**Hand-over after the visit to the offshore contractor**

The customer runs subsea construction ships and wants a work-class hydraulic ROV with a top-hat tether unit. The vehicle is lowered latched under the unit, then swims out on a tether to turn valves, fit tools and hold on to structures. They will take about ten systems a year.

What they need:
- Work at 3,000 m in seawater, with a 115 kW vehicle. The ship supplies 3 kV through its umbilical.
- At least 600 kgf of pull straight ahead.
- One arm for fine work: reach 1.7 m or more, 100 kg at full reach. One for holding on: 1.2 m or more, 181 kg (400 lb) at full reach.
- At least 400 m of travel from the tether unit. Their tether is 32 mm thick and must not be bent tighter than 800 mm across.
- Neutral in seawater, and stable upright.
- Vehicle and tether unit together: under 9 t in air, no more than 5 m high and 2.4 m wide, to suit their hangar.
- Lifting: rated 12 t at the umbilical and 10 t where the vehicle hangs, to cover snatch loads at the surface. The ship's docking head takes a 160 mm post with a 110 mm neck.
- Loss of power or signal must never drop the vehicle. A dead vehicle must still be wound in.

Price aim: about €2.5 million for vehicle and tether unit, without the ship's winch and A-frame. They compare offers closely.

Our own position is as usual for a subsea builder: machining, plate and tube work, certified welding, hydraulic and electronic assembly, a test tank. Foundries, forges, moulders, gear cutters, foam suppliers, platers, galvanisers and board makers are all within reach.

The designer's answer:

Two masses govern everything. What hangs on the umbilical only has to be strong. What swims has to be floated as well. So I spend aluminium on the vehicle and plain steel on the tether unit.

**What hangs**

The load runs from the umbilical post through the cage lid, two side frames, the cage floor and the latch into the vehicle's own post. At 10 t the latch carries 98 kN. The 20 mm floor alone won't do: with 49 kN a side, 476 mm inboard of the side frames, the moment is 23 kN m, and a strip 600 mm wide would see about 580 MPa. I weld two 20 x 100 bars on it beside the latch. With 115 mm of floor as its flange, each bar works at about 170 MPa, against 345 for S355 of this thickness.

The vehicle's post repeats the 160 and 110 mm diameters of the ship's docking head. Its weakest section is the 73 mm thread relief round a 50 mm bore: 98 kN over 2,220 mm² is 44 MPa. Below it the vehicle hangs from a 35 mm stainless plate by four M20 rods, at 98,000 / (4 x 245) = 100 MPa.

For the latch I weigh dogs closed by oil against dogs closed by springs. Oil-closed dogs depend on a live circuit, so springs close mine and oil opens them. A 5 mm lip on each dog also stands in a recess under the post's head. The winch must first draw the vehicle up 6 mm against rubber buffers, so a wrong command can't release a hanging vehicle.

**Winding the tether**

An 800 mm bend puts the first layer at 400 mm radius. A drum 910 mm wide takes 28 turns. Five layers hold 400 m to the last turn, with nothing left on the barrel, so I take six: 2π x 0.469 x 28 x 6 = 495 m. The flanges are closed plate from barrel to rim, because the tether presses on them there; one has a single slot beside the barrel, where the tether enters.

A screw-driven carriage could lay the tether, but the outgoing line would wander with it and need guiding back to the lift axis. Instead the sheave rocks ±33° about the line on which the tether leaves it. Its top swings 800 sin 33° = 436 mm each way, within 3 mm of the drum's last turn, and the outgoing line stays put.

The tether unit has its own 17 kW motor and pump, on separate cores, so a dead vehicle can be wound in. The drum's 3,000 N m gives 5.6 kN on the full drum.

**Thrust and oil**

Two thrusters ahead and two sideways would be simple. Each gets 80 N m at 1,500 rpm, or 12.6 kW. The ideal limit for a ducted 300 mm propeller is (2P√(ρA))^⅔ = 3.6 kN, and I count on 60% of it. Two give about 440 kgf, which is too little. Four set at 41° give 4 x 2.15 x cos 41° = 6.5 kN, or 660 kgf, and push sideways too. Two of the four then run astern, and must still give 1.75 kN each to reach 600 kgf. Three more stand upright in wells in the foam. All seven are identical. At 70 a year, one set of patterns pays for A356 housings, ducts and propellers, with machined seats.

One 115 kW motor drives two pumps: 206 L/min at 207 bar for the thrusters (71 kW) and 120 L/min at 220 bar for the arms (44 kW). Separate circuits keep dirt and water from a damaged arm hose out of the thrusters. Each thruster takes 28 cc x 1,500 = 42 L/min, so the pump feeds four at full speed, not seven. I accept that, since full speed on all seven is rare.

**Arms**

Both arms share one base, one turret and most of the wrist, which serves the price aim. The fine arm has two links and pinned cylinders, and reaches 1,900 mm. The other is a square tube sliding in a second one, 1,372 mm run out. A second jointed arm would need more joints and cylinders than simple holding on requires.

At 220 bar a 50 mm cylinder pushes 43 kN. On the fine arm's shoulder, 100 kg needs 1.7 kN m with the arm level. The cylinder has 97 mm of lever there, so 4.2 kN m, and 2.5 kN m at either end of its range. The elbow needs 1.0 and has 1.7 kN m with the arm straight. The wrist pitch needs 0.6 and has 0.97 at its ends. The holding arm's shoulder needs 2.2 and has 4.3 kN m level. The fine arm's links are milled 6061-T6. Pins are hard stainless, bushes bronze-backed PTFE.

**Depth and buoyancy**

At 3,000 m the sea presses with 30 MPa. On a junction box's 456 x 296 mm opening that is 4 MN, so boxes, valve packs and motors are filled with oil and held slightly over the sea's pressure. Only electronics that need air go in dry cans: titanium tubes, 220 outside and 180 inside, at 2 x 30 x 220² / (220² - 180²) = about 180 MPa, against 275 yield.

The vehicle's frame is welded 6061 hollow sections and plate. Aluminium keeps 62% of its weight in the sea and steel 87%, and every kilogram must be bought back in foam. Two foam blocks on top lift 2 x 1,323 x (1.025 - 0.43) = 1,570 kg, and four under the deck about 130 kg. Sections that are closed by welding get flood holes.

The cage needs no foam, so price decides it: sawn, bent and laser-cut S355, welded, galvanised and painted. At ten a year nothing here earns press tools.

**Hoses, assembly and service**

Arm hoses follow the links under folded cowls. Those of the sliding arm's wrist enter its open tail, and a bight outside gives slack for the 368 mm stroke. Camera cables come down the pan axis, so they twist rather than pull.

The power unit, cans and reservoirs go on the deck first, then the arms. The roof arrives as a unit with its thrusters and is screwed up from below. Foam, lift plate and fenders follow. In the tether unit the drum drops into open slots in the side frames before the lid is bolted on, and comes out the same way.

**Check against the brief**

- 3,000 m: to be tested. The cans' tubes have 1.5 on yield.
- 115 kW at 3 kV: met by the motor's rating. The pumps' hydraulic output alone adds up to 115 kW, so with losses they can't both run flat out.
- 600 kgf ahead: missed by my estimate; 660 calculated, less what two thrusters lose by running astern. A quarter is common in a duct, which leaves about 580. The aft two must be turned end for end, so that all four push ahead, and the transformers beneath them moved inboard, clear of the ducts, with new runs for the hoses and cables there; this costs pull astern, and is to be tested.
- Reach: met, 1,900 and 1,372 mm.
- 100 and 181 kg: the cylinders have the torque; the links are to be proof-loaded.
- 400 m of travel: met, 495 m on the drum.
- 800 mm bend: met on drum and sheaves, and on the bellmouth as long as the vehicle stays below the cage. A flare that ends at 70° from the vertical would bend the tether over its rim, unless a vehicle 400 m out were 137 m deeper than the cage, so mine goes on to 90°. That makes it 950 mm across, in a well of 1,020 mm in the foam, and the foam's rods stand outside the well. Missed in the short set through the drum's flange to the tether's anchor, which never runs but must be checked on the first tether; slot and anchor must be laid out anew to keep 400 mm radius there. The tether already bends that much round the barrel, so it has to run off straight before it turns aside, and without lifting the second layer. Not shown at the vehicle's post: its 220 mm stiffener can hold that radius through only 220/400 rad, about 30°, so the bend beyond it must be tested under the tether's pull.
- Neutral and upright: to be trimmed in the tank. I estimate the centre of buoyancy 330 mm above the centre of mass.
- Under 9 t: 7.58 t design weight, nearer 8 t by my estimate with oil and hoses. To be weighed.
- Height and width: met, 4.37 m and 2.15 m.
- 12 t and 10 t: to be proof-loaded.
- Ship's docking head: met, the umbilical post is 160 mm thick with a 110 mm neck.
- No drop without power or signal: met by the springs and lips. Winding in a dead vehicle: met by the separate power unit. Latching it takes about 4.5 kN of the drum's 5.6 kN by my estimate, which is to be tested.
- Price: not costed. Shared arm parts, one thruster and the steel cage serve it.

Weak spots I accept: the arms have no joint sensors, so the pilot steers by eye. Only 50 kg of lead can be traded for extra tools: the well round the bellmouth takes some 80 litres of foam more than a 70° flare would need, and that uses up another 50 kg. Laser-cut edges out of reach are left as cut, which is hard on paint. Those within reach would also cut hands, so they are ground round before coating, at the cost of some hours.

The model that follows doesn't have two changes yet: the aft thrusters turned end for end, and the new slot and anchor on the drum. We release nothing for building until both are in it.

design.py (build123d, millimetres) builds the pieces and their assembly, and ends with product, the parts list, where each made piece names the folder of its shop programs. Part 1 of 7:

FILE: design.py
"""Work-class hydraulic ROV, 115 kW, latched under its top-hat tether management system (TMS).
x runs forward, y to port, z up from the skids; the origin lies on the lift axis."""
import math
from collections import namedtuple

from build123d import *


def polar(radius, degrees):
    return radius * math.cos(math.radians(degrees)), radius * math.sin(math.radians(degrees))


def ring(diameter, count, first=0):
    """Points evenly spaced on a pitch circle."""
    return [polar(diameter / 2, first + 360 * k / count) for k in range(count)]


def grid(us, vs):
    return [(u, v) for u in us for v in vs]


def both(size):
    return -size, size


def spread(pitch, count, middle=0):
    return [middle + pitch * (k - (count - 1) / 2) for k in range(count)]


def shifted(points, u, v):
    return [(p[0] + u, p[1] + v, *p[2:]) for p in points]


def turned(points, degrees):
    c, s = polar(1, degrees)
    return [(c * p[0] - s * p[1], s * p[0] + c * p[1], *p[2:]) for p in points]


def inset(points, by, shut=True):
    """The line that runs so far to the left of these points."""
    spots, moved = [complex(*p[:2]) for p in points], []
    lefts = [1j * (b - a) / abs(b - a) for a, b in zip(spots, spots[1:] + spots[:1])]
    for k, spot in enumerate(spots):
        a, b = lefts[k - 1 if shut or k else 0], lefts[k if shut or k < len(spots) - 1 else k - 1]
        spot += by * (a + b) / (1 + (a * b.conjugate()).real)
        moved.append((spot.real, spot.imag))
    return moved


def rounded(points, radius):
    return [(*p[:2], radius) for p in points]


def pressed(diameter):
    """The reamed hole that grips a dowel."""
    return round(diameter - SEAT_GRIP, 2)


# ---- Standard parts
PITCH = {3: 0.5, 4: 0.7, 5: 0.8, 6: 1, 8: 1.25, 10: 1.5, 12: 1.75, 16: 2, 20: 2.5, 24: 3, 30: 3.5}
CLEAR = {3: 3.4, 4: 4.5, 5: 5.5, 6: 6.6, 8: 9, 10: 11, 12: 13.5, 16: 17.5, 20: 22, 24: 26, 30: 33}
CAP_HEAD = {3: (5.5, 2.5), 4: (7, 3), 5: (8.5, 4), 6: (10, 5), 8: (13, 6), 10: (16, 8), 12: (18, 10), 16: (24, 14), 20: (30, 17)}  # ISO 4762: head, key
NUT = {10: (16, 8.4), 12: (18, 10.8), 16: (24, 14.8), 20: (30, 18), 24: (36, 21.5), 30: (46, 25.6)}  # ISO 4032: flats, height
WIDE_WASHER = {8: (8.4, 24, 2), 10: (10.5, 30, 2.5), 12: (13, 37, 3)}  # ISO 7093: bore, outside, thickness
LEAD_IN, SEAT_GRIP, SEAT_SLIP = 1, 0.03, 0.03  # the seat of a dowel or a fixed bearing is N7 to P7, that of a ring which slides is G7
PULL_DOWEL_L, BEARING_PLAY = 40, 0.03
PLUG_THREAD, PORT_THREAD = (20, 1.5), (14, 1.5)  # connectors, valves and large oil ports; small oil ports
Feet = namedtuple("Feet", "size length grip points washer", defaults=[False])  # A4-80 screws, the thickness under their heads, and where they stand

ALU, SHEET_ALU, CAST_ALU, STAINLESS, TITANIUM = "aluminium 6061-T6", "aluminium 5052-H32", "aluminium A356", "stainless steel 316", "titanium grade 2"
STEEL, ACETAL, HDPE, BRONZE = "structural steel S355", "acetal (POM)", "HDPE", "phosphor bronze"
HARD_STAINLESS = "stainless steel 420"
ANODISED, BRIGHT, BLACK = "#24262b anodised aluminium", "stainless steel", "#17181b plastic"
PALE, DARK, GREY, YELLOW, ORANGE = "#c3c8cc paint", "#1f2125 paint", "#55606e paint", "#f5a50a paint", "#d9821e paint"

# ---- Frame of welded hollow sections
HALF_W, BEAM, WALL, PLATE_T, DECK_T = 925, 80, 8, 20, 15
INSIDE, SIDE = HALF_W - BEAM, HALF_W - BEAM / 2
DECK_Z, RAIL_Z, ROOF_Z, TOP_Z = 240, 1225, 1320, 2000  # top of the skids, underside of the top rails, underside and top of the buoyancy
SKID_X, SKID_L, RAKE, END_BEAM, END_BEAM_DROP = 40, 2480, 34, 160, 20
DECK, ROOF, ROOF_HALF, ROOF_SCREWS = (-1250, 1290), (-1280, 1130), 890, grid(spread(620, 4, -75), both(870))
FLOOR_BEAMS, FLOOR_BEAM, KEEL_BEAM, ROOF_BEAMS = (-1000, -560, 700, 1080), (60, 100), (60, 200), (-1240, -610, 1090)
ROOF_BEAM_SCREWS = (both(400), both(110), both(150) + both(770))  # along each roof beam
FLOOD_HOLE, FLOOD_HOLE_INSET, SCREW_ACCESS = 15, 35, 22  # a section that is welded shut must flood, or the sea crushes it
AFT_POST, AFT_POST_HOLES, FRONT_POST_X, LEAN, CENTRE_POST_Y = 100, spread(170, 5), 945, 7.3, 450
FRONT_PLATE = [(830, DECK_Z), (1060, DECK_Z), (1200, 1330, 60), (1565, 1690, 60), (1565, 1950, 80), (1020, 1950, 30), (1020, 1400, 60), (970, ROOF_Z, 60)]
FRONT_SLOTS, FRONT_SLOT, FRONT_HOLES = spread(230, 3, 700), (40, 90), [(1108, 1330), (1460, 1850)]
FENDER_T, FENDER_SPLIT, FENDER_SCREW_Z, FENDER_WINDOW_H = 25, 380, 85, 116
FENDER_WINDOWS, END_WINDOWS = [(-680, 480), (0, 640), (680, 480)], [(0, 480)]  # middle, length
FENDER_SCREWS, END_FENDER_SCREWS = grid((-1080, -400, 340, 420, 1080), both(FENDER_SCREW_Z)), grid((-780, -300, 300, 780), (-END_BEAM_DROP - 45, 45 - END_BEAM_DROP))
ANODE, ANODE_FEET, WASHER_SEAT = (440, 90, 22), Feet(8, 20, 10, grid(both(150), (0,)), True), 26
LAMP_BAR, HOOPS, HOOP_D, HOOP_WALL, HOOP_R, RUNGS = (1500, 1740), (1380, 1520), 42, 4, 126, spread(340, 5)
SONAR_GUARD, SONAR_GUARD_T, BOW_RAIL = (600, 200), 10, 40
RACK, RACK_Y, RACK_TOP, PLINTH = (190, 660), 690, 900, (250, 150)

# ---- Buoyancy: one block a side
FOAM_SIDE = [(-1370, ROOF_Z), (1130, ROOF_Z), (1300, 1600), (1300, TOP_Z), (-1370, TOP_Z)]
FOAM_GAP, FOAM_BEVEL, FOAM_EDGE, FOAM_LITRES, FOAM_DENSITY = 3, 45, 16, 1323, 0.43  # cured syntactic foam for 3000 m (26 lb/ft3) with its skin, g/cm3
FORE_WELL, AFT_WELL, WELL_D, WELL_CHAMFER, LIFT_WELL_D, ARCH_W, ARCH_TOP = (740, 605), (-795, 0), 470, 10, 460, 320, 1740
BELLMOUTH_ROOM = (1020, 1790)  # the lift well widens above this level
FOAM_RODS, FOAM_ROD_L = [(-1120, 720), (-300, 480), (445, 350), (1000, 330)], 715
KEEL_BLOCKS, KEEL_BLOCK, KEEL_BLOCK_Y = {"Narrow": (-345, 350), "Wide": (415, 490)}, (830, 160), 420  # middle and width; length and height; under the deck
KEEL_BOSS, KEEL_BLOCK_FEET, KEEL_ACCESS_D = (50, 20), Feet(12, 65, 50, grid((0,), both(220)), True), 40  # they end 45 above the skids' soles, and 20 above the keel beams'

# ---- Lift point, 10 t
LIFT_RODS, LIFT_BEAM_H, LIFT_PLATE, LIFT_PLATE_T, LIFT_Z, LIFT_ROD_L, LIFT_SPACER = 130, 120, 340, 35, 1860, 745, (24, 40)
POST_FLANGE, POST_D, POST_NECK, POST_BORE, POST_H, LATCH_POST_H = 220, 160, 110, 50, 330, 390  # the umbilical's post and the vehicle's
FLANGE_THREAD, WELD_CHAMFER = (140, 2), 5
POST_HEAD, POST_GROOVE, HEAD_THREAD, HEAD_RECESS = (68, 15, 90), 40, (76, 2), (136, 6)  # the head: its height, that of its rim, and its tip's diameter; the dogs hook into its recess
POST_FEET, TERMINATION_COLLAR, TERMINATION_D, STIFFENER = Feet(16, 45, 26, ring(190, 6)), 16, 70, (68, 220)

# ---- Thrusters; z runs along the shaft from the duct's nose, the foot lies toward -x
HORIZONTALS = [(-900, 560, 41), (-900, -560, -41), (420, 520, 139), (420, -520, -139)]  # x, y, heading of the shaft
VERTICALS, VERTICAL_Z, THRUSTER_POST = [(740, 640, 90), (740, -640, -90), (-830, 0, 180)], 1800, (40, 178)  # x, y, heading away from the foot
FOOT_DROP, THRUSTER_FOOT = 200, Feet(12, 35, 22, grid((-32, -76), both(75)))  # a straight driver passes the housing
GUSSET, GUSSET_ROOM = (400, 380, 110), (35, 390)  # behind each post: length, and height at each end; its slot in the foam
PROP_D, BLADES, BLADE_Z, BLADE_RISE, BLADE_ROOT, BLADE_TIP, BLADE_EDGE = 300, 3, 84, 26, (20, 20, 7), (152, 78, 3), 1.25  # station, half width, half thickness
HUB_D, HUB_Z, PROP_SEAT, PROP_KEY, PROP_STUB = 64, (48, 116), 25, (8, 7, 40), 42
PROP_WASHER, CAP_ROOM = (17, 40, 6), 22  # DIN 7349
DUCT = [(152, 36, 60), (157, 3), (160, 0), (176, 0), (179, 3), (185, 36), (185, 60), (171, 158), (169, 160), (163, 160), (161, 158), (152, 116)]  # nozzle 19A
DUCT_SCREWS, STRUT = ring(336, 3, 60), (16, 20)
HOUSING_D, HOUSING_Z, PEDESTAL_W = 100, (-90, 33), 24
THRUSTER_BEARING, THRUSTER_BEARINGS_AT, THRUSTER_SEAL, RETAINER_Z, RETAINER_SCREWS = (35, 62, 14), (-45, 11), (35, 50, 7), 46, ring(82, 3)
SEAL_GAP, GREASE_PORT = 2, 5  # the gap between the seals is pumped full of grease, which drives its air out under the sea seal's lip
MOTOR_PILOT, MOTOR_BOLTS, MOTOR_FLANGE_T, MOTOR_BEND, MOTOR_SHAFT, MOTOR_KEY = 80, 109, 15, 40, 20, 6  # ISO 3019-2 80A2
DRAIN_Z = -60  # the motor's case drain fills the bearing housing with oil at the reservoir's pressure

# ---- Cylinders, 220 bar, of cold-drawn tube; every thread in them has thread lock
Ram = namedtuple("Ram", "name gland bore rod outside thread pin bush eye width lug flange screw land nose piston collar reach stub stub_pitch stub_length cord groove")
LARGE = Ram("Large", "Large", 50, 25, 62, 54, 25, 28, 23, 53, 27, 6, 14, 9, 5, 22, 8, 38, 16, 1.5, 20, 3, 4)
SMALL = Ram("Small", "Small", 40, 20, 48, 43, 16, 18, 14, 22, 18, 4, 11, 7, 5, 20, 10, 28, 12, 1.25, 16, 2.5, 3.4)
LONG = SMALL._replace(gland="Boom", rod=25)  # run right out, it buckles at three times its push
ROD_SEALS = {25: (4, 6.3), 20: (3, 6.3)}  # depth and width of the groove on each rod: ISO 5597, and a slimmer seal, which still folds into so small a bore
WIPER, PISTON_SEAL, ROTARY_SEAL = (3, 3.6), (5.5, 4.2), (3.75, 3.2)  # their grooves: ISO 6195, ISO 7425-1, ISO 7425-2
ROD_SEAL_AT, WIPER_MOUTH, LIP = 3, (1.5, 2), 0.2  # the wiper looks out through a wider mouth; lips are drawn so far into their running face
PORT_BOSS, RAM_PORT, RAM_OILWAY, SPANNER_HOLE = (20, 13), (10, 1), 4, (4.5, 5)  # ports to DIN 3852-1; two holes take a pin spanner
RAM_PITCH, RELIEF, END_PLAY, SEAL_SQUEEZE, RUNNING, SEAL_FIT = 1.5, 3, 1, 0.5, 0.1, 0.04  # the close fit keeps an O-ring from being pressed into the gap
TOOL_BAR, TOOL_FLOW, ARM_STROKE, ELBOW_STROKE, WRIST_STROKE, BOOM_STROKE = 220, 5, 170, 210, 121, 368  # L/min through a tool valve
STOP_SLEEVE = (38, 13)  # on the rod of the grabber's shoulder cylinder; it keeps the boom off its turret

# ---- Arms: base and turret, shared by both; link lengths add up to reaches of 1900 and 1372
ARM_BASE, BASE_WINDOW = (-180, 80, -555, 110), (-120, 20, -390, -110)
BASE_T, BASE_SCREWS = 20, [(-156, 85), (50, 85), (-156, -100), (50, -160), (-156, -390), (50, -525)]
KINGPIN_D, KINGPIN_FLANGE, KINGPIN_FLANGE_T, KINGPIN_COLLAR, KINGPIN_PILOT = 60, 130, 14, 80, 25
KINGPIN_SCREWS = ring(106, 6, 30)
TURRET_Z, TURRET_H, TURRET_W, TURRET_BUSH, TURRET_COLLAR = 30, 144, 90, 70, 2
SLEW_CRANK, SLEW_ANCHOR, SLEW_Z = 121, (-120, -471), 45
ANCHOR_SCREWS, ANCHOR_FOOT, ANCHOR_DOWELS, SHEAR_DOWEL = grid(both(42), (-62, 12)), 20, grid(both(42), (-25,)), 12  # the dowels take the cylinder's push and pull
SHOULDER, SHOULDER_CRANK = (150, 190), (194, 97)
INNER_GAP, OUTER_GAP, COLLAR = 54, 93.4, 1.5
UPPER_ARM, UPPER_T, SHOULDER_ANCHOR, ELBOW_ANCHOR = 750, 20, (415, -58), (277, 52)
UPPER_SPACERS, FOREARM_SPACERS, SPACER, SPACER_SCREW = [(200, 20), (530, -27)], [(92, 19), (255, 19)], (80, 32), 24
UPPER_POCKETS = [[(55, -32), (160, -43), (160, 38), (55, 30)], [(180, -45), (300, -58), (300, -12), (180, -12)], [(318, -60), (378, -66), (378, 4), (318, 4)],
                 [(375, 22), (470, 22), (470, 46), (375, 52)], [(488, 4), (580, 4), (580, 38), (488, 45)], [(598, -46), (698, -32), (698, 30), (598, 37)]]
FOREARM, FOREARM_T, ELBOW_CRANK, PITCH_ANCHOR = 378, 18, (-103, 52), (67, -35)
FOREARM_POCKETS = [[(135, -38), (212, -31), (212, 30), (135, 36)], [(228, -30), (284, -26), (284, -2), (228, -2)], [(298, -25), (342, -22), (342, 22), (298, 25)]]
POCKET_DEPTH, POCKET_R = 4, 9
KNUCKLE, WRIST_CRANK, KNUCKLE_W, KNUCKLE_Z, CRANK_Z = 135, 70, 50.6, (-67, 113), 63  # the yaw crank passes over the wrist
YOKE, YOKE_T, YAW_RAM_Z, YAW_ANCHOR = 80, 90, 88, (231, 35)
ARM_RANGE = {"azimuth": (-60, 60), "shoulder": (-30, 81), "elbow": (-131, 0), "wrist pitch": (-60, 60), "wrist yaw": (-60, 60), "jaw": 33}
ARM_POSE = {"azimuth": -40, "shoulder": 80, "elbow": -130, "wrist pitch": -50, "wrist yaw": 0}
GRABBER_RANGE = {"azimuth": (-60, 60), "shoulder": (-25, 75), "jaw": 43.5}
GRABBER_POSE = {"azimuth": -18, "shoulder": 0}

# ---- Cowls close the links round their cylinders and hoses. Each has a half width inside, a bevel, a height of its back, ends, the lower outline of its sides, and screws
Cowl = namedtuple("Cowl", "half bevel back ends side screws")
COWL_T, COWL_SCREW, PILLAR_L, PILLAR_FLATS, PILLAR_STUD = 3, (8, 10), 50, 13, 14
UPPER_COWL = Cowl(OUTER_GAP / 2 + UPPER_T + PILLAR_L, 40, 160, (40, 690), [(85, -52, 25), (415, -88, 60), (595, -60, 25)], [(170, -15), (589, -10)])
FOREARM_COWL = Cowl(INNER_GAP / 2 + FOREARM_T + PILLAR_L, 25, 110, (5, 300), [(130, -42, 20), (335, -36, 20)], [(130, -10), (291, -12)])

# ---- Wrist, shared by both arms; z runs along the tool
WRIST_D, WRIST_L, WRIST_BACK, WRIST_NOSE, WRIST_SCREWS = 120, 217, 14, 28, ring(106, 12, 15)
WRIST_MOTOR, WRIST_MOTOR_L, WRIST_PILOT, WRIST_MOTOR_SCREWS, WRIST_PORTS = 90, 130, 3, grid(both(16), both(35)), [(0, -36), (0, 36)]
PORT_SEAL, PORT_RECESS, WRIST_SHAFT, WRIST_KEY = (9, 2), (13, 1.5), 25, (8, 32)  # O-rings seal the motor's ports; its shaft has an ISO 773 key
WRIST_BEARING, WRIST_BEARINGS_AT, WRIST_SHOULDER, WRIST_SEAL = (65, 90, 17), (144, 200), 83, (70, 85, 8)  # taper rollers, back to back
UNION_SEALS, JAW_FEEDS, FEED_GROOVE, WRIST_PORT, PORT_TURN = spread(12.5, 3, 180.5), spread(12.5, 2, 180.5), (59, 5), (8, 1), 135  # the rotary union; the first feed opens the jaw
PORT_FLAT, FEED_PORTS, WRIST_DRAIN = (57, 105, 198), list(zip(both(11), JAW_FEEDS)), (0, 120)  # the banjos seal on a flat: its height and its ends
OILWAY, FINE_OILWAY, BYPASS_D, OPEN_WAY, SHUT_WAY, BYPASS, UNDERCUT = 4.5, 4, 3.2, (-19, 0), (28.75, 0), (0, -39.5), (56, 246, 249.5)
SPINDLE = (135, 247, 260)  # tail, back of the flange, front
SPINDLE_FLANGE, SPINDLE_THREAD = 84, 64
GLAND_L, GLAND_FLANGE, GLAND_NECK = 10, (56, 4), (34, 10)
PALM_T, PALM_SCREWS, FINGER_PIVOT, FINGER_W, FINGER_PIN = 14, grid(both(17), both(30)), (45, 302), 40, 16
JAW_ROD, JAW_FLOOR, JAW_PISTON_Z, BOBBIN, NOSE_R, NOSE = 20, 200, 202, 42, 8, polar(28, 202)
ARM_GRIP, GRABBER_GRIP, HANDLE_D = 105, 150, 40

# ---- Grabber boom
BOOM_Z, BOOM_OUTER, BOOM_INNER, BOOM_WALL, BOOM_L, BOOM_TAIL = 130, 170, 140, 8, 595, 20
BOOM_WRIST, BOOM_FLANGE_T, BOOM_FLANGE_SCREWS, BOOM_RAM_Z, BOOM_ANCHOR = 402, 15, grid(both(81), both(81)), 123, 136
PAD_AT, BUTTON_AT, PADS_ACROSS, PAD_D, BUTTON_STEM, PAD_GAP = 560, 60, both(45), 30, 20, 0.4  # the pads lie near the walls that carry them
BOOM_LIFT_ANCHOR, BRACKET_FOOT, BRACKET_SCREWS, BRACKET_DOWELS = (419, -22), (80, 140, 12), grid(both(26), both(60)), grid((-26,), both(30))
BOOM_COWL = Cowl(BOOM_OUTER / 2, 25, 165, (85, 535), [(85, 50, 12), (535, 50, 12)], grid((220, 480), (66,)))

# ---- Power units, 115 kW in the vehicle and 17 kW in the tether unit; z runs along the shaft, the feet lie toward -y
Flange = namedtuple("Flange", "pilot bolts screw thickness shaft key keyway")  # ISO 3019-2 160A2 and 100A2
Motor = namedtuple("Motor", "name height shell bore length air_gap core winding shaft number bearing screw_circle feet hollow plug earth bleed flange")
MAIN_MOTOR = Motor("", 225, 405, 355.6, 640, 240, 400, 560, 80, 6213, (65, 120, 23), 386, 150, 260, 146, 105, 153, Flange(160, 224, 16, 22, 40, 12, 62))  # a 14 inch stator
TMS_MOTOR = Motor("tether", 170, 305, 259.6, 420, 170, 180, 330, 64, 6210, (50, 90, 20), 286, 110, 170, 102, 70, 103, Flange(100, 140, 12, 16, 25, 8, 42))  # a stator of frame IEC 160, skimmed
POWER_X, TMS_POWER_AT, TMS_PUMP, BELL_T, BELL_SPIGOT, BELL_GROOVE, BELL_PORT_TURN, STATOR_SCREW = -560, (130, -800), (210, 140), 40, 8, (5, 3), 45, (16, 35)
ROTOR_FLOAT = 0.6  # at each end; the bearings' outer rings slide in the bells as the shaft grows

# ---- Valve packs and junction boxes are filled with oil; z points away from their seat
MANIFOLD, PACK_FEET, PACK_COVER, PACK_SCREWS = (440, 140, 110), Feet(10, 25, 12, grid(both(235), both(50))), (404, 104, 114), grid(spread(200, 3), both(64))
VALVES, VALVE_DEPTH, PORT_DEPTH, COILS, COIL_D, COIL_L = grid(spread(38, 10), (-24,)), 88, 14, (27, 68), 34, 38
GALLERY_Y, GALLERIES, WORK_PORTS, WORK_PORT_D = -9, (68, 32), (50, 86), 9  # levels of pressure and return; of A and B
CAVITY = [(18.5, 29), (17.5, 49), (16.5, 65), (15.5, VALVE_DEPTH)]  # diameter and depth of each step; the lower three are reamed, so that no seal passes a port's edge
REAMER_RUN_OUT = (15.2, VALVE_DEPTH + 2)
DRIVER_BOARD, DRIVER_Y, DRIVER_SCREWS, BOARD_T = (260, 48), 24, grid(spread(125, 3), both(19)), 1.6
DRIVER_PLUGS, DRIVER_OUTPUTS = {"supply": (112, -12), "bus": (-108, -10), "probe": (12, 18)}, grid(spread(15, 5, -52) + spread(15, 5, 58), (-17,))
BOX, BOX_WALL, BOX_FEET, BOX_LID_T, BOX_RIM_T = (500, 340, 110), 22, Feet(10, 25, 12, grid(both(200), both(183))), 12, 12
BOX_SCREWS, BOX_PLUGS, STRIP_FEET = grid(spread(115, 5), both(163)) + grid(both(243), (0,)), grid(spread(90, 3), (60,)), Feet(5, 6, 1, grid(both(185), (0,)))
DIN_RAIL, STRIP_L = [(12.5, 0), (13.5, 0), (13.5, 6.5), (17.5, 6.5), (17.5, 7.5), (12.5, 7.5)], 390  # EN 60715 TH35-7.5, one flank
BOX_BLEEDS = [(-1, (-125, 26)), (1, (135, 84))]  # the end, and the place on it; whichever way the box hangs, one bleeds it and one drains it
CORD, CORD_GROOVE, BOX_OIL_PORT, BOX_EARTH, CAN_EARTH = 3, (4, 2.4), (0, 60), (120, 100), (72, 0)

# ---- Pressure cans, reservoirs and small units
CAN_D, CAN_BORE, CAN_L, CAN_CAP_T, CAN_SPIGOT, CAN_SCREWS, CAN_PLUGS = 220, 180, 540, 40, 16, ring(200, 4, 45), [(-50, 25), (0, 45), (50, 25)]
SADDLE_T, SADDLE_H, SADDLE_FEET = 25, 150, Feet(10, 40, 26, grid(both(150), both(170)), True)
CAN_BELLY = 226  # its shoulders bear on the saddles
TRAY_T, TRAY_W, TRAY_L, TRAY_DROP, TRAY_SCREWS = 4, 130, 470, 55, grid(both(40), (-15,))
CONTROL_BOARD, CONTROL_SCREWS, BOARD_SPACER = (120, 100), grid(both(55), both(45)), 8
CONTROL_PLUGS, CONTROL_OUTPUTS = {"supply": (40, 8), "link": (-44, 3), "bus": (-44, -29), "probe": (4, 26), "angles": (27, -8), "dimmers": (-12, 40)}, grid(spread(18, 4, 9), (-39,))
MODULE_FEET, MODULES_AT = Feet(4, 8, 3, grid(both(62), (0,))), (100, 245, 390)
MODULE, SUPPLY_H, MULTIPLEXER_H, TERMINALS = (112, 100), 70, 45, spread(28, 12)
RESERVOIR_D, RESERVOIR_BORE, RESERVOIR_L, RESERVOIR_CAP, RESERVOIR_RODS = 220, 200, 500, (270, 20), ring(244, 4, 45)
RESERVOIR_ROD_L, RESERVOIR_FEET, RELIEF_AT, GUIDE_RING = 550, ring(244, 4), polar(60, 45), (1.5, 9.7, 15)  # the guide rings: thickness, width, and distance from the seal
RESERVOIR_PISTON, PISTON_STEM, RESERVOIR_SPRING, RESERVOIR_FREE = 50, 185, (156, 12), 520
RESERVOIR_LEVEL = CAN_SPIGOT + PISTON_STEM  # full of oil, as at the launch
COMPENSATOR_H, FILTER_W, TAP_PITCH, TAP_Z = 290, 110, 90, 385  # taps: the transformer's three sockets
COMPENSATOR_FEET, FILTER_FEET = Feet(10, 25, 12, grid((0,), both(85))), Feet(10, 25, 12, grid(both(72), (0,)))
TRANSFORMER_FEET, TRIM_FEET, UNIT_FEET = Feet(12, 25, 12, grid(both(150), both(165))), Feet(12, 65, 50, grid(both(100), (0,)), True), Feet(8, 16, 8, grid((0,), both(57)))
SONAR_FEET, YOKE_FEET, SEPARATOR_FEET = Feet(8, 16, 8, grid((0,), both(82))), Feet(8, 16, 8, grid((0,), both(110))), Feet(10, 25, 12, grid((0,), both(92)))
SEPARATOR_H, SEPARATOR_AT, BRIDGE, BRIDGE_ARCH, BRIDGE_FEET = 600, (-1180, 735), (360, 330), (250, 285), Feet(10, 40, 26, grid(both(198), (0,)))  # each transformer stands on two bridges over its can
CAN_AT, RESERVOIR_AT, COMPENSATORS, FILTERS = (-1000, 380), (-205, 690), grid((-485, -325, 0), both(720)), grid((-265,), spread(170, 4))
TRANSFORMER_Y, TRIM_AT, GYRO_AT, SIDE_BOX_AT, TOOL_PACK_AT = 445, grid((-945,), both(765)), (850, 150), (410, 640), (570, 640)
TERMINATION_X, THRUSTER_PACK_X, ARM_AT, GRABBER_AT = -370, 860, (1200, 680), (960, -600)

# ---- Camera heads
ACTUATOR_D, ACTUATOR_L, ACTUATOR_OUT, OUTPUT_SCREWS, TILT_Z, BRACKET_T, CRADLE = 90, 100, 12, grid(both(20), (0,)), 205, 12, (70, 290, 10)
HEAD_RANGE, LOWER_HEAD_AT = {"pan": 165, "tilt": 100}, (1245, -110)
UPPER_HEAD_Y, HEAD_DROP, HEAD_PAD = -330, 200, (100, 150)  # the upper head hangs on a post under the lamp bar
SONAR_AT, SONAR_SHELF = (1625, -635, 1620), 150
FLOOD_AXIS, FLOOD_D, FLOOD_BACK, ZOOM_AXIS, ZOOM_D, ZOOM_BACK, YOKE_STRAP, YOKE_REACH = 175, 150, 85, 200, 130, 140, (50, 8), 70  # these units swing in yokes that are cranked forward

# ---- The yellow tool in the grabber's jaw; z = 0 where the jaw grips its handle
TOOL_HEADING, TOOL_HEAD, TOOL_T, TOOL_WALL, TOOL_RIBS, TOOL_RIB = 35, [(75, 205), (570, 205), (570, -255), (200, -135)], 100, 6, 6, 8
TOOL_STEM, TOOL_STEM_X, TOOL_FOOT, TOOL_LUGS = 80, 255, [(62, -300), (88, -420), (225, -625), (225, -660)], (-102, FINGER_W / 2)

# ---- Tether unit: a ten-sided cage
CAGE_FLAT, CAGE_FACET, CAGE_TURNS = 1160, 626, (44, 75)  # the long side, the short sides, and their headings
FLOOR_Z, LID_Z, WING_Y, RING_D, RING_WALL, RING_R = 2150, 4020, 660, 70, 6, 175  # top of the floor, underside of the lid
CAGE_POST_D, CAGE_POST_WALL, CAGE_POST_INSET, PLUG_HEAD, VENT_D = 60, 6, 58, 12, 12  # the cage is galvanised under its paint; the vents let the zinc, and later the sea, into its tubes
GUARD_INSET, GUARD_T, GUARD_FLANGE, GUARD_TAB, GUARD_GAP, GUARD_SCREW_INSET = 24, 3, 18, (40, 34), 4, 2
GUARD_STILE, GUARD_SILL, GUARD_BAR, MESH_PITCH, MESH_WIRE, MESH_EDGING = 26, 32, 20, 30, 1.6, 14
COVER_T, COVER_SCREWS, COVER_VENTS, COVER_VENT = 6, grid((280, 920), both(360)), grid(spread(70, 3, 450), both(200)), (24, 200)  # the vents let the air out as it dives
SHIELD, SHIELD_T, SHIELD_AT, SHIELD_FOOT, SHIELD_SCREWS = (790, 790), 6, (70, -992), 52, grid(spread(340, 3), (29,))
SHELF, SHELF_Z, SHELF_KNEES, SHELF_KNEE = (-310, 420, 350), 3440, (-225, 170), (300, 170)  # its ends and depth
TMS_CAN_X, TMS_PACK_AT, TMS_FILTER_AT, SENSOR_BOX_AT, SENSOR_BOX = 40, (110, 3060), (-115, -870), (305, -870), (170, 110, 280)
FILTER_HEAD_H, BOWL_THREAD, BOWL_NECK, SENSOR_BOX_FEET = 85, (90, 2), 60, Feet(8, 16, 8, grid(both(100), (0,)))
DIAPHRAGM_AT, DIAPHRAGM_D, DIAPHRAGM_RIM, DIAPHRAGM_SCREWS = (650, 3595), 540, (52, 76), ring(130, 4, 45)
SIDE_FRAME_Y, FLOOR_RIBS, FLOOR_RIB, HEAD_BEAM, HEAD_PLATE, HEAD_SCREWS = 560, both(260), (120, 70), (80, 120), (440, 130), grid(both(40) + both(200), (LID_Z - 65,))
LATCH_BEAMS, LATCH_BEAM_H, SNIPE = both(115), 100, 20  # on the floor, each side of the latch
SNUBBER_D, SNUBBER_W, SNUBBER_PRELOAD, UNDOCK = 1270, 90, 10, 700  # the docked vehicle squeezes the four buffers so far, with 2.8 kN; 4.5 kN on the tether draws it up to unlatch
BUFFERS, BUFFER_D, SNUBBER_GUIDES = ring(SNUBBER_D, 4, 45), 120, grid(both(378), both(510))
SLEEVE_BORE, SLEEVE_D, SNUBBER_BUSH_D, SNUBBER_COLLAR = 13, 25, 28, 1.5
TMS_ANODES, TMS_COMPENSATOR, TMS_TRANSFORMER = grid((-190,), both(290)), (-330, 800), (600, -330)

TETHER_D, BEND_R, TMS_BAR = 32, 400, 180
BARREL_R = BEND_R - TETHER_D / 2
DRUM, DRUM_W, DRUM_FLANGE_D, DRUM_FLANGE_T, DRUM_WALL, WOUND_R, DRUM_SLOT = (-400, 3230), 910, 1180, 12, 8, 555, 140
DRUM_EDGE = 0.4  # the flanges' cut edges are broken by hand before welding, to spare the tether's jacket
ROOT_GAP, DRUM_SCREWS, DRUM_FIXINGS = 1, ring(300, 6), [polar(110, angle) for angle in (0, 180, 235, 305)]
ENTRY_SLOT, ANCHOR_TURN, TETHER_ANCHOR, TETHER_ANCHOR_FEET = (150, 42), 36, (76, 280), Feet(12, 20, 10, grid(both(49), both(35)))  # the first turn leaves by the slot, and ends in the anchor on the flange
SHEAVE_D, SHEAVE_T, SHEAVE_GAP, SHEAVE_RIM_T, SHEAVE_HUB, HUB_L = 820, 10, 38, 6, 110, 90
DRIVE_SHEAVE, SHEAVE_PLATE_Y, SHEAVE_SHAFT, SHEAVE_KEY, SHEAVE_MOTOR_L, SHEAVE_MOTOR_FEET = (BEND_R, 2590), 60, 40, 12, 264, Feet(12, 35, 18, ring(160, 4, 45))
ROLLER_D, FAIRLEAD_Z, FAIRLEAD_X, WIND_RANGE, WIND_POSE, WIND_CRANK = 140, 3008, 600, 33, 0, 150
KEEPER_T, KEEPER_BASE, KEEPER_EYE, KEEPER_BAR_D, KEEPER_TURN, KEEPER_SCREW = 10, (640, 1015, 15), 865, 40, 58, (900, 160)
KEEPER_HOLES = [(280, 130), (450, 100), (590, 70), (690, 45)]  # level and diameter
WIND_MIDDLE, WIND_PLAY, WELD_FLOAT, PLATE_FLOAT = 945, TURRET_COLLAR + 0.2, 1.2, 0.4  # the floats take up the scatter of welds and rolled plate
WIND_HUB, WIND_HUB_W, WIND_SCREWS = [WIND_MIDDLE + end for end in both(TURRET_Z + SLEW_Z - WIND_PLAY)], HUB_L + 2 * WIND_PLAY, grid(spread(100, 2, WIND_MIDDLE), both(40))
WIND_POSTS = (WIND_HUB[0] - WIND_PLAY - PLATE_T, WIND_HUB[1] + WIND_PLAY + WELD_FLOAT)  # the rear face of each
WIND_FOOT, WIND_ANCHOR_Y, WIND_POST_W, WIND_WEB, WIND_WEB_LEAN = Feet(16, 40, PLATE_T, grid((900, 1000), both(180))), 415, (290, 110), (590, 10, 122, 20), 6  # each web: height, thickness, and where it starts
WIND_BRACE, WIND_BRACE_Z, WIND_BRACE_ROOT = (160, 80, 16), 2940, 320  # the width of its beam and legs, and its thickness; it leads twice the tether's pull into the side frames
WIND_SENSOR, WIND_MAGNET, SENSOR_FEET = (92, 124, 26, 42), (12, 6, 108), Feet(6, 30, PLATE_T, [polar(108, angle) for angle in (252, 288)])  # the sensor's arc: radii, thickness, half angle
DOG, DOG_Y, DOG_STROKE, DOG_GUIDE_Y, DOG_GUIDE_FEET = (110, 170, 32), POST_NECK / 2 + 1, 30, 160, Feet(12, 65, 48, grid(both(74), both(22)))
DOG_LIP, UNHOOK = (28, 10, 5), HEAD_RECESS[1]  # the winch must draw the vehicle up so far before the lips pass under the head's rim
LATCH_RAM_Y, LATCH_RAM_H, LATCH_RAM_FEET = 275, 46, Feet(10, 25, 10, grid(both(42), (20, 130)))
THROAT, FLARE, BELL_NECK, BELL_RIM, BELLMOUTH_SCREWS = POST_D + 4, (10, 90), 250, 14, ring(212, 4, 45)  # the bellmouth's wall leans so far from its axis at each end


# ================================================================ Sketch and feature helpers
ADD, CUT, KEEP = Mode.ADD, Mode.SUBTRACT, Mode.INTERSECT
ORIGIN = [(0, 0)]


def closed(corners):
    """A face through corners, each a point or the start, middle and end of an arc."""
    edges = []
    for here, after in zip(corners, corners[1:] + corners[:1]):
        if len(here) == 3:
            edges.append(Edge.make_three_point_arc(*here))
        if (here[-1] - after[0]).length > 1e-6:
            edges.append(Edge.make_line(here[-1], after[0]))
    face = Face(Wire(edges))
    return face if face.normal_at().Z > 0 else -face


def outline(points):
    """A polygon of (u, v) or (u, v, corner radius)."""
    spots, corners = [Vector(p[0], p[1]) for p in points], []
    for k, spot in enumerate(spots):
        radius = points[k][2] if len(points[k]) > 2 else 0
        back, on = (spots[k - 1] - spot).normalized(), (spots[(k + 1) % len(spots)] - spot).normalized()
        half = math.acos(max(-1, min(1, back.dot(on)))) / 2
        if radius:
            leg = radius / math.tan(half)
            corners.append((spot + back * leg, spot + (back + on).normalized() * (radius / math.sin(half) - radius), spot + on * leg))
        else:
            corners.append((spot,))
    return closed(corners)


def belt(circles):
    """The outline that wraps circles (u, v, radius) anticlockwise; a negative radius is a hollow."""
    normals = [math.atan2(b[1] - a[1], b[0] - a[0]) - math.acos((a[2] - b[2]) / math.dist(a[:2], b[:2])) for a, b in zip(circles, circles[1:] + circles[:1])]
    corners = []
    for k, (u, v, radius) in enumerate(circles):
        sweep = (normals[k] - normals[k - 1]) % math.tau - (math.tau if radius < 0 else 0)
        turns = [normals[k - 1] + sweep * part for part in ((0, 0.5, 1) if radius else (0,))]
        corners.append(tuple(Vector(u + radius * math.cos(t), v + radius * math.sin(t)) for t in turns))
    return closed(corners)


def rect(u0, u1, v0, v1, radius=0):
    return outline([(u0, v0, radius), (u1, v0, radius), (u1, v1, radius), (u0, v1, radius)])


def plate(width, height, radius=0, centre=(0, 0)):
    return rect(centre[0] - width / 2, centre[0] + width / 2, centre[1] - height / 2, centre[1] + height / 2, radius)


def disc(diameter, centre=(0, 0)):
    return Face(Wire.make_circle(diameter / 2, Plane((*centre, 0))))


def slot(a, b, width):
    return belt([(*a, width / 2), (*b, width / 2)])


def folded(underside, thickness):
    """The section of a sheet that is bent to the left, with an inside radius of two thicknesses."""
    top = inset(underside, thickness, False)[::-1]
    return outline([underside[0], *rounded(underside[1:-1], 3 * thickness), underside[-1], top[0], *rounded(top[1:-1], 2 * thickness), top[-1]])


def prism(sketch, axis, start, end, mode=ADD):
    """Extrudes a sketch along x (drawn in y, z), y (drawn in x, z) or z (drawn in x, y)."""
    plane, way = {"x": (Plane.YZ, Vector(1, 0, 0)), "y": (Plane.XZ, Vector(0, 1, 0)), "z": (Plane.XY, Vector(0, 0, 1))}[axis]
    faces = [Pos(way * min(start, end)) * (plane * face) for face in (sketch if isinstance(sketch, list) else [sketch])]
    extrude(Sketch(faces), abs(end - start), dir=way, mode=mode)


def spin(profile, mode=ADD):
    """Revolves a profile of (radius, z) about z."""
    revolve(Plane.XZ * outline(profile), Axis.Z, mode=mode)


def sleeve(bore, outside, start, end, mode=ADD):
    spin([(bore / 2, start), (outside / 2, start), (outside / 2, end), (bore / 2, end)], mode)


def holes(points, diameter, axis, start, end):
    prism([disc(diameter, p) for p in points], axis, start, end, CUT)


def tapped(points, size, axis, mouth, end, fine=None):
    """Blind threads, with the core hole three pitches deeper."""
    pitch = fine or PITCH[size]
    holes(points, size, axis, mouth, end)
    holes(points, round(size - pitch, 2), axis, end, end + math.copysign(3 * pitch, end - mouth))


def hexagon(flats):
    return outline(ring(flats / math.cos(math.pi / 6), 6))


def keyed(diameter, key, height, start, end, mode):
    """A round with a parallel key or keyway toward +x."""
    prism(disc(diameter), "z", start, end, mode)
    prism(rect(0, diameter / 2 + height, -key / 2, key / 2), "z", start, end, mode)


def box_tube(width, height, wall, start, end):
    """A hollow section along x."""
    prism(plate(width, height, wall + 2), "x", start, end)
    prism(plate(width - 2 * wall, height - 2 * wall, 2), "x", start, end, CUT)


def round_bar(diameter, axis, start, end, centre=(0, 0), mode=ADD):
    prism(disc(diameter, centre), axis, start, end, mode)


def two_bolt(diameter, spacing, ear):
    """An oval flange with its ears on the second axis."""
    return belt([(0, 0, diameter / 2), (0, spacing / 2, ear), (0, 0, diameter / 2), (0, -spacing / 2, ear)])


FIXINGS = {}  # piece: the holes for what the assembly screws to it, as diameter, mouth and direction


def fixing_holes(piece, depth):
    for way in sorted({hole[2] for hole in FIXINGS[piece]}):
        mouths = [Plane(Vector(mouth) - Vector(way), z_dir=way) * disc(diameter) for diameter, mouth, along in sorted(FIXINGS[piece]) if along == way]
        extrude(Sketch(mouths), depth + 1, dir=way, mode=CUT)


def lighten(piece, centres, size, thickness, *solid):
    """Square windows, except near fixings and in the solid areas (u0, u1, v0, v1)."""
    areas = [*solid, *[(u - 22, u + 22, v - 22, v + 22) for _, (u, v, _), _ in FIXINGS[piece]]]
    free = [(u, v) for u, v in centres if not any(a - size / 2 < u < b + size / 2 and c - size / 2 < v < d + size / 2 for a, b, c, d in areas)]
    prism([plate(size, size, 6, centre) for centre in free], "z", 0, thickness, CUT)


def thread(male, size, pitch, start, end):
    ends = [list(p) if isinstance(p, tuple) else [0, 0, p] for p in (start, end)]
    return {"male": male, "d": size, "pitch": pitch, "from": ends[0], "to": ends[1]}


def tapped_list(points, size, mouth, end):
    return [thread(False, size, PITCH[size], (*p, mouth), (*p, end)) for p in points]


PIECES = {}


def made(name, material, finish, **more):
    PIECES[name] = {"folder": name.lower().replace(" ", "_"), "material": material, "finish": finish, **more}


def bought(name, what, material, finish, **more):
    PIECES[name] = {"bought": what, "material": material, "finish": finish, **more}


# ================================================================ Standard parts
def make_screw(size, length):
    head, key = CAP_HEAD[size]
    with BuildPart() as screw:
        spin([(0, -length), (size / 2, -length), (size / 2, 0), (head / 2, 0), (head / 2, size), (0, size)])
        prism(hexagon(key), "z", 0.45 * size, size, CUT)
    return screw.part


def make_washer_screw(size, length):
    """Its large washer is captive, for plastics and soft metals."""
    (head, key), (_, outside, thick) = CAP_HEAD[size], WIDE_WASHER[size]
    with BuildPart() as screw:
        spin([(0, -length), (size / 2, -length), (size / 2, 0), (outside / 2, 0), (outside / 2, thick), (head / 2, thick), (head / 2, thick + size), (0, thick + size)])
        prism(hexagon(key), "z", thick + 0.45 * size, thick + size, CUT)
    return screw.part


def make_nut(size):
    flats, height = NUT[size]
    with BuildPart() as nut:
        prism(hexagon(flats), "z", 0, height)
        holes(ORIGIN, size, "z", 0, height)
    return nut.part


def make_rod(size, length):
    with BuildPart() as rod:
        round_bar(size, "z", -length, 0)
    return rod.part


def make_ring(bore, outside, height):
    with BuildPart() as piece:
        sleeve(bore, outside, 0, height)
    return piece.part


def make_plain_bush(bore, outside, length):
    return make_ring(bore + 0.1, outside, length)


def make_lip_seal(bore, outside, width):
    with BuildPart() as seal:
        spin([(outside / 2, 0), (outside / 2, width), (outside / 2 - 2, width), (outside / 2 - 2, 2), (bore / 2 + 3, 2), (bore / 2 + 1.5, width - 1), (bore / 2 - 0.2, width - 2), (bore / 2 + 1.5, 0)])
    return seal.part


def make_rod_seal(rod):
    """A U-cup whose lips point to +z, toward the oil."""
    r, (depth, width) = rod / 2, ROD_SEALS[rod]
    with BuildPart() as seal:
        spin([(r + 0.3, 0), (r + depth, 0), (r + depth, width - 0.6), (r + depth - 1, width - 0.6), (r + depth / 2, width / 2), (r + 1, width - 0.6), (r - LIP, width - 0.6)])
    return seal.part


def make_wiper(rod):
    """Its lip points to +z, toward the sea."""
    r, (depth, width), (mouth, length) = rod / 2, WIPER, WIPER_MOUTH
    with BuildPart() as seal:
        spin([(r + 0.5, 0), (r + depth, 0), (r + depth, width), (r + mouth - 0.1, width), (r + 0.6, width + length - 0.2), (r - LIP, width + length - 0.2), (r + 0.5, width - 1)])
    return seal.part


def slipper_seal(floor, face, width):
    sense = math.copysign(1, face - floor)
    with BuildPart() as seal:
        spin([(floor, -width / 2), (face - 0.3 * sense, -width / 2), (face + LIP * sense, -width / 4), (face + LIP * sense, width / 4), (face - 0.3 * sense, width / 2), (floor, width / 2)])
    return seal.part


def make_piston_seal(bore): return slipper_seal(bore / 2 - PISTON_SEAL[0], bore / 2, PISTON_SEAL[1] - 0.2)
def make_rotary_seal(shaft): return slipper_seal(shaft / 2 + ROTARY_SEAL[0], shaft / 2, ROTARY_SEAL[1] - 0.2)


def raceway(bore, outside, width, play):
    """The line between a bearing's rings."""
    radius, rib = (bore + outside) / 4 - play, (outside - bore) / 16
    return [(radius, 0), (radius, width / 4 + play), (radius + rib, width / 4 + play), (radius + rib, 3 * width / 4 - play), (radius, 3 * width / 4 - play), (radius, width)]


def make_inner_ring(bore, outside, width):
    with BuildPart() as race:
        spin([(bore / 2, 0), *raceway(bore, outside, width, BEARING_PLAY), (bore / 2, width)])
    return race.part


def make_outer_ring(bore, outside, width):
    with BuildPart() as race:
        spin([(outside / 2, 0), *raceway(bore, outside, width, 0), (outside / 2, width)])
    return race.part


def cord_section(cord):
    """A sealing cord is drawn with the flats that its groove presses on it"""
    flat = cord / 6
    return [point for turn in range(0, 360, 90) for point in turned(grid((cord / 2,), both(flat)), turn)]


def make_o_ring(bore, cord):
    with BuildPart() as seal:
        spin(shifted(cord_section(cord), (bore + cord) / 2, 0))
    return seal.part


def make_dowel(diameter, length):
    tip = diameter / 10
    with BuildPart() as pin:
        spin([(0, 0), (diameter / 2 - tip, 0), (diameter / 2, tip), (diameter / 2, length - tip), (diameter / 2 - tip, length), (0, length)])
    return pin.part


def make_pull_dowel():
    """A screw in its thread draws it out of a blind hole."""
    with BuildPart() as pin:
        add(make_dowel(SMALL.pin, PULL_DOWEL_L))
        holes(ORIGIN, 8, "z", 0, 16)
    return pin.part


def make_flanged_bush(bore, outside, flange, length, collar):
    """The flange stands on z = 0, the sleeve points to -z."""
    with BuildPart() as bush:
        sleeve(bore + 0.1, outside, -length, 0)
        sleeve(bore + 0.1, flange, 0, collar)
    return bush.part


def make_key(width, height, length):
    """ISO 773 parallel key, lying along z with its underside on x = 0."""
    with BuildPart() as key:
        prism(slot((0, width / 2), (0, length - width / 2), width), "x", 0, height)
    return key.part


# ================================================================ Frame
# name: width, height, wall, length, and the rake of each end
BEAMS = {
    "Skid": (BEAM, DECK_Z, WALL, SKID_L, -RAKE, RAKE),
    "End beam": (BEAM, END_BEAM, WALL, 2 * INSIDE, 0, 0),
    "Bow rail": (BOW_RAIL, BOW_RAIL, 4, 2 * INSIDE, 0, 0),
    "Floor beam": (*FLOOR_BEAM, 6, 2 * INSIDE, 0, 0),
    "Keel beam": (*KEEL_BEAM, 6, 2 * INSIDE, 0, 0),
    "Aft post": (BEAM, AFT_POST, WALL, RAIL_Z - DECK_Z, 0, 0),
    "Front post": (BEAM, BEAM, WALL, (RAIL_Z - DECK_Z) / math.cos(math.radians(LEAN)), -LEAN, -LEAN),
    "Centre post": (BEAM, BEAM, WALL, ROOF_Z - DECK_T - LIFT_BEAM_H - DECK_Z, 0, 0),
    "Top rail": (BEAM, BEAM, WALL, ROOF[1] - ROOF[0], 0, 0),
    "Roof beam": (BEAM, BEAM, WALL, 2 * INSIDE, 0, 0),
    "Lift beam": (BEAM, LIFT_BEAM_H, WALL, 2 * INSIDE, 0, 0),
    "Lamp bar": (BEAM, BEAM, WALL, 2 * HALF_W, 0, 0),
    "Camera post": (BEAM, BEAM, WALL, HEAD_DROP - DECK_T, 0, 0),
    "Arm plinth": (*PLINTH, 12, ARM_BASE[3] - ARM_BASE[2], 0, 0),
}
OPEN_BEAMS = ("Skid", "Aft post", "Top rail", "Arm plinth", "Floor rib")


def beam(name):
    """Lies along x, about its middle."""
    width, height, wall, length, *rakes = BEAMS[name]
    first, last = (height * math.tan(math.radians(rake)) for rake in rakes)
    box_tube(width, height, wall, *both(length / 2 + height))
    prism(outline([(-length / 2 - first, -height), (length / 2 - last, -height), (length / 2 + last, height), (first - length / 2, height)]), "y", *both(width), KEEP)
    if name not in OPEN_BEAMS:
        holes(grid(both(length / 2 - FLOOD_HOLE_INSET), (0,)), FLOOD_HOLE, "z", *both(height))
    if name in FIXINGS:
        fixing_holes(name, wall + 1)

def make_beam(name):
    with BuildPart() as member:
        beam(name)
    return member.part


def make_aft_post():
    with BuildPart() as post:
        beam("Aft post")
        holes(grid(AFT_POST_HOLES, (0,)), 30, "y", *both(BEAM))
    return post.part


def make_deck():
    with BuildPart() as deck:
        prism(rect(*DECK, *both(INSIDE), 20), "z", 0, DECK_T)
        fixing_holes("Deck", DECK_T + 1)
        welded = [area for s in both(1) for area in ((*RACK, s * RACK_Y - 30, s * RACK_Y + 30), (-LIFT_RODS - 50, LIFT_RODS + 50, s * CENTRE_POST_Y - 50, s * CENTRE_POST_Y + 50))]
        lighten("Deck", grid(spread(155, 16, sum(DECK) / 2), spread(160, 10)), 125, DECK_T, *welded, (ARM_AT[0] - 190, DECK[1], 170, INSIDE), (GRABBER_AT[0] - 190, GRABBER_AT[0] + 90, -730, -90))
    return deck.part


def make_roof():
    (x, y), (aft, _) = VERTICALS[0][:2], VERTICALS[2][:2]
    with BuildPart() as roof:
        prism(rect(*ROOF, *both(ROOF_HALF), 20), "z", 0, DECK_T)
        holes([v[:2] for v in VERTICALS], 2 * FOOT_DROP - 10, "z", 0, DECK_T)
        holes(ORIGIN, 150, "z", 0, DECK_T)
        fixing_holes("Roof", DECK_T + 1)
        lighten("Roof", grid(spread(190, 12, sum(ROOF) / 2), spread(190, 9)), 150, DECK_T, (x - 220, x + 220, y - 260, HALF_W), (x - 220, x + 220, -HALF_W, 260 - y), (aft - 220, aft + 260, -220, 220), (x - 20, x + 20, -y, y), (aft, 0, -20, 20), (-170, 170, -170, 170))
    return roof.part


def make_front_plate():
    width, length = FRONT_SLOT
    middle = lambda z: (FRONT_POST_X + (z - DECK_Z) * math.tan(math.radians(LEAN)), z)
    with BuildPart() as side:
        prism(outline(FRONT_PLATE), "z", 0, PLATE_T)
        prism([slot(middle(z - length / 2), middle(z + length / 2), width) for z in FRONT_SLOTS], "z", 0, PLATE_T, CUT)
        holes(FRONT_HOLES, 64, "z", 0, PLATE_T)
    return side.part


def make_rack():
    with BuildPart() as rack:
        prism(outline([(RACK[0], DECK_Z), (RACK[1], DECK_Z), (RACK[1], RACK_TOP, 30), (RACK[0], RACK_TOP, 30)]), "z", 0, PLATE_T)
        prism(rect(RACK[0] + 90, RACK[1] - 200, DECK_Z + 60, RACK_TOP - 130, 30), "z", 0, PLATE_T, CUT)
        fixing_holes("Rack", PLATE_T + 1)
    return rack.part


def make_thruster_post():
    with BuildPart() as post:
        prism(plate(*THRUSTER_POST), "z", 0, VERTICAL_Z - ROOF_Z)
        fixing_holes("Thruster post", THRUSTER_POST[0] + 1)
    return post.part


def make_thruster_gusset():
    """The forward two meet in the middle, and make one beam between their posts."""
    length, high, low = GUSSET
    with BuildPart() as gusset:
        prism(outline([(0, 0), (length, 0), (length, low), (0, high)]), "z", *both(DECK_T / 2))
    return gusset.part


HOOP_HALF, HOOP_LEG = HALF_W - HOOP_D / 2, TOP_Z - HOOP_D / 2 - LAMP_BAR[1] - BEAM / 2


def bent_tube(points, radius, diameter, wall):
    """A tube along a line in the xy plane."""
    with BuildLine(mode=Mode.PRIVATE) as path:
        FilletPolyline(*points, radius=radius)
    start = Plane((*points[0], 0), z_dir=Vector(points[1]) - Vector(points[0]))
    sweep(start * Face(Wire.make_circle(diameter / 2), [Wire.make_circle(diameter / 2 - wall)]), path.wire())


HOOP_PATH = [(HOOP_HALF, 0), (HOOP_HALF, HOOP_LEG), (-HOOP_HALF, HOOP_LEG), (-HOOP_HALF, 0)]


def make_bow_hoop():
    with BuildPart() as hoop:
        bent_tube(HOOP_PATH, HOOP_R, HOOP_D, HOOP_WALL)
    return hoop.part


def make_hoop_rung():
    with BuildPart() as rung:
        prism(plate(HOOPS[1] - HOOPS[0] - HOOP_D, 40), "z", *both(4))
    return rung.part


def make_sonar_guard():
    width, height = SONAR_GUARD
    with BuildPart() as guard:
        prism(plate(width, height, 25), "z", 0, SONAR_GUARD_T)
        prism([plate(width / 3 - 30, height - 64, 12, (u, 4)) for u in spread(width / 3 - 8, 3)], "z", 0, SONAR_GUARD_T, CUT)
    return guard.part


def make_camera_pad():
    with BuildPart() as pad:
        prism(plate(*HEAD_PAD, 12), "z", 0, DECK_T)
        fixing_holes("Camera pad", DECK_T + 1)
    return pad.part


SONAR_REACH = SONAR_AT[0] - LAMP_BAR[0] - BEAM / 2


def make_sonar_hanger():
    with BuildPart() as hanger:
        prism(rect(*both(SONAR_SHELF / 2), 0, LAMP_BAR[1] + BEAM / 2 - WALL - 2 - SONAR_AT[2], 3), "z", 0, SONAR_GUARD_T)
    return hanger.part


def make_sonar_shelf():
    half = SONAR_SHELF / 2
    with BuildPart() as shelf:
        prism(belt([(3 - SONAR_REACH, half - 3, 3), (3 - SONAR_REACH, 3 - half, 3), (0, 0, half + 25)]), "z", -DECK_T, 0)
        fixing_holes("Sonar shelf", DECK_T + 1)
    return shelf.part


def fender(corners, windows, level, screws):
    prism(outline(corners), "z", 0, FENDER_T)
    prism([plate(length, FENDER_WINDOW_H, 12, (u, level)) for u, length in windows], "z", 0, FENDER_T, CUT)
    holes(screws, CLEAR[8], "z", 0, FENDER_T)
    holes(screws, WASHER_SEAT, "z", FENDER_SEAT, FENDER_T)


FENDER_SEAT, SKID_RAKE = 12, DECK_Z / 2 * math.tan(math.radians(RAKE))
FENDER_END = SKID_L / 2 + FENDER_T / math.cos(math.radians(RAKE))


def make_long_fender():
    low, high = both(DECK_Z / 2)
    with BuildPart() as strip:
        fender([(SKID_RAKE - FENDER_END, low, 40), (FENDER_SPLIT - 1, low), (FENDER_SPLIT - 1, high), (-SKID_RAKE - FENDER_END, high, 12)], FENDER_WINDOWS[:2], 0, [p for p in FENDER_SCREWS if p[0] < FENDER_SPLIT])
    return strip.part


def make_short_fender():
    low, high = both(DECK_Z / 2)
    with BuildPart() as strip:
        fender([(FENDER_SPLIT + 1, low), (FENDER_END - SKID_RAKE, low, 40), (FENDER_END + SKID_RAKE, high, 12), (FENDER_SPLIT + 1, high)], FENDER_WINDOWS[2:], 0, [p for p in FENDER_SCREWS if p[0] > FENDER_SPLIT])
    return strip.part


def make_end_fender():
    with BuildPart() as strip:
        fender(rounded(grid((HALF_W - 1,), both(120)) + grid((1 - HALF_W,), both(-120)), 10), END_WINDOWS, -END_BEAM_DROP, END_FENDER_SCREWS)
    return strip.part


def make_anode():
    length, width, height = ANODE
    with BuildPart() as anode:
        prism(plate(length, width, 20), "z", 0, height)
        chamfer(anode.faces().sort_by(Axis.Z)[-1].edges(), 6)
        holes(ANODE_FEET.points, CLEAR[8], "z", 0, height)
        holes(ANODE_FEET.points, WASHER_SEAT, "z", ANODE_FEET.grip, height)
    return anode.part


def make_trim_plate():
    with BuildPart() as weight:
        prism(plate(ANODE[0] + 20, FENDER_WINDOW_H - 10, 12), "z", 0, ANODE_FEET.grip)
        holes(ANODE_FEET.points, CLEAR[8], "z", 0, ANODE_FEET.grip)
    return weight.part


# ================================================================ Buoyancy and lift point
def foam_block(side):
    """Its supplier mills it from cured slabs, and sprays it with a skin of polyurethane."""
    inner, outer, (width, height) = FOAM_GAP, HALF_W - FOAM_GAP, GUSSET_ROOM
    with BuildPart() as block:
        prism(outline(FOAM_SIDE), "y", 0, HALF_W)
        prism(outline([(inner, ROOF_Z), (outer, ROOF_Z), (outer, TOP_Z - FOAM_BEVEL), (outer - FOAM_BEVEL, TOP_Z), (inner, TOP_Z)]), "x", FOAM_SIDE[0][0], FOAM_SIDE[2][0], KEEP)
        prism(slot((FORE_WELL[0], DECK_Z), (FORE_WELL[0], ARCH_TOP - ARCH_W / 2), ARCH_W), "y", FORE_WELL[1], HALF_W, CUT)
        corners = [e for e in block.edges() if len(faces := [f for f in block.faces() if e in f.edges()]) == 2 and faces[0].normal_at(e @ 0.5).get_angle(faces[1].normal_at(e @ 0.5)) > 5]
        fillet([e for e in corners if abs(e.center().Y - FORE_WELL[1]) > 1], FOAM_EDGE)
        for centre, bore, floor in ((FORE_WELL, WELL_D / 2, ROOF_Z), (AFT_WELL, WELL_D / 2, ROOF_Z), ((0, 0), BELLMOUTH_ROOM[0] / 2, BELLMOUTH_ROOM[1])):
            well = outline([(0, floor), (bore, floor), (bore, TOP_Z - WELL_CHAMFER), (bore + WELL_CHAMFER, TOP_Z), (0, TOP_Z)])
            revolve(Pos(*centre) * (Plane.XZ * well), Axis((*centre, 0), (0, 0, 1)), mode=CUT)
        holes(ORIGIN, LIFT_WELL_D, "z", ROOF_Z, TOP_Z)
        for room in (plate(width, 2 * FORE_WELL[1], 0, (FORE_WELL[0], 0)), rect(AFT_WELL[0], 0, *both(width / 2))):
            prism(room, "z", ROOF_Z, ROOF_Z + height, CUT)
        holes(FOAM_RODS, 20, "z", ROOF_Z, TOP_Z)
        if side == "Starboard":
            mirror(about=Plane.XZ, mode=Mode.REPLACE)
    return block.part


def make_port_buoyancy_block(): return foam_block("Port")
def make_starboard_buoyancy_block(): return foam_block("Starboard")
def make_lift_spacer(): return make_ring(*LIFT_SPACER, LIFT_Z - LIFT_PLATE_T - ROOF_Z)


def keel_block(width, access=()):
    """Its bosses stand on z = 0, against the deck; the screws lie deep in it."""
    (length, height), (boss, gap), feet = KEEL_BLOCK, KEEL_BOSS, KEEL_BLOCK_FEET
    with BuildPart() as block:
        prism(plate(width, length, 20), "z", gap, gap + height)
        prism([disc(boss, p) for p in feet.points], "z", 0, gap)
        holes(feet.points, CLEAR[feet.size], "z", 0, feet.grip)
        holes(feet.points, KEEL_ACCESS_D, "z", feet.grip, gap + height)
        if access:
            holes(access, KEEL_ACCESS_D, "z", gap, gap + height)
    return block.part


def make_narrow_keel_block():
    """A driver reaches the power unit's screws through it."""
    x, width = KEEL_BLOCKS["Narrow"]
    return keel_block(width, grid((POWER_X + MAIN_MOTOR.feet - x,), both(KEEL_BLOCK_Y - (MAIN_MOTOR.length + BELL_T) / 2)))


def make_wide_keel_block(): return keel_block(KEEL_BLOCKS["Wide"][1])


def make_lift_pad():
    """Carries the pull of two rods into the lift beam's webs."""
    with BuildPart() as pad:
        prism(plate(BEAM, LIFT_PLATE, 10), "z", 0, PLATE_T)
        holes(grid((0,), both(LIFT_RODS)), CLEAR[20], "z", 0, PLATE_T)
    return pad.part


def make_lift_plate():
    with BuildPart() as lift:
        prism(plate(LIFT_PLATE, LIFT_PLATE, 40), "z", 0, LIFT_PLATE_T)
        holes(grid(both(LIFT_RODS), both(LIFT_RODS)), CLEAR[20], "z", 0, LIFT_PLATE_T)
        holes(POST_FEET.points, POST_FEET.size, "z", 0, LIFT_PLATE_T)
        holes(ORIGIN, TERMINATION_D + 6, "z", 0, LIFT_PLATE_T)
    return lift.part


def make_post_flange():
    """It is screwed up to the post's shoulder; a ring of weld in the chamfer locks it, and is dressed flush."""
    bore, rim = FLANGE_THREAD[0] / 2, POST_FLANGE / 2
    with BuildPart() as flange:
        spin([(bore + WELD_CHAMFER, 0), (rim, 0), (rim, POST_FEET.grip), (bore, POST_FEET.grip), (bore, WELD_CHAMFER)])
        holes(POST_FEET.points, CLEAR[POST_FEET.size], "z", 0, POST_FEET.grip)
    return flange.part


def post(height, top):
    """The cable's socket is bonded in the bore. top: the profile above the neck."""
    bore, body, groove = POST_BORE / 2, POST_D / 2, height - POST_HEAD[0] - POST_GROOVE
    stub = [(r, POST_FEET.grip - z) for r, z in stub_profile(*FLANGE_THREAD, POST_FEET.grip)[::-1]]
    spin([(bore, 0), *stub, (body, POST_FEET.grip), (body, groove), (POST_NECK / 2, groove), *top, (bore + 3, height), (bore, height - 3)])
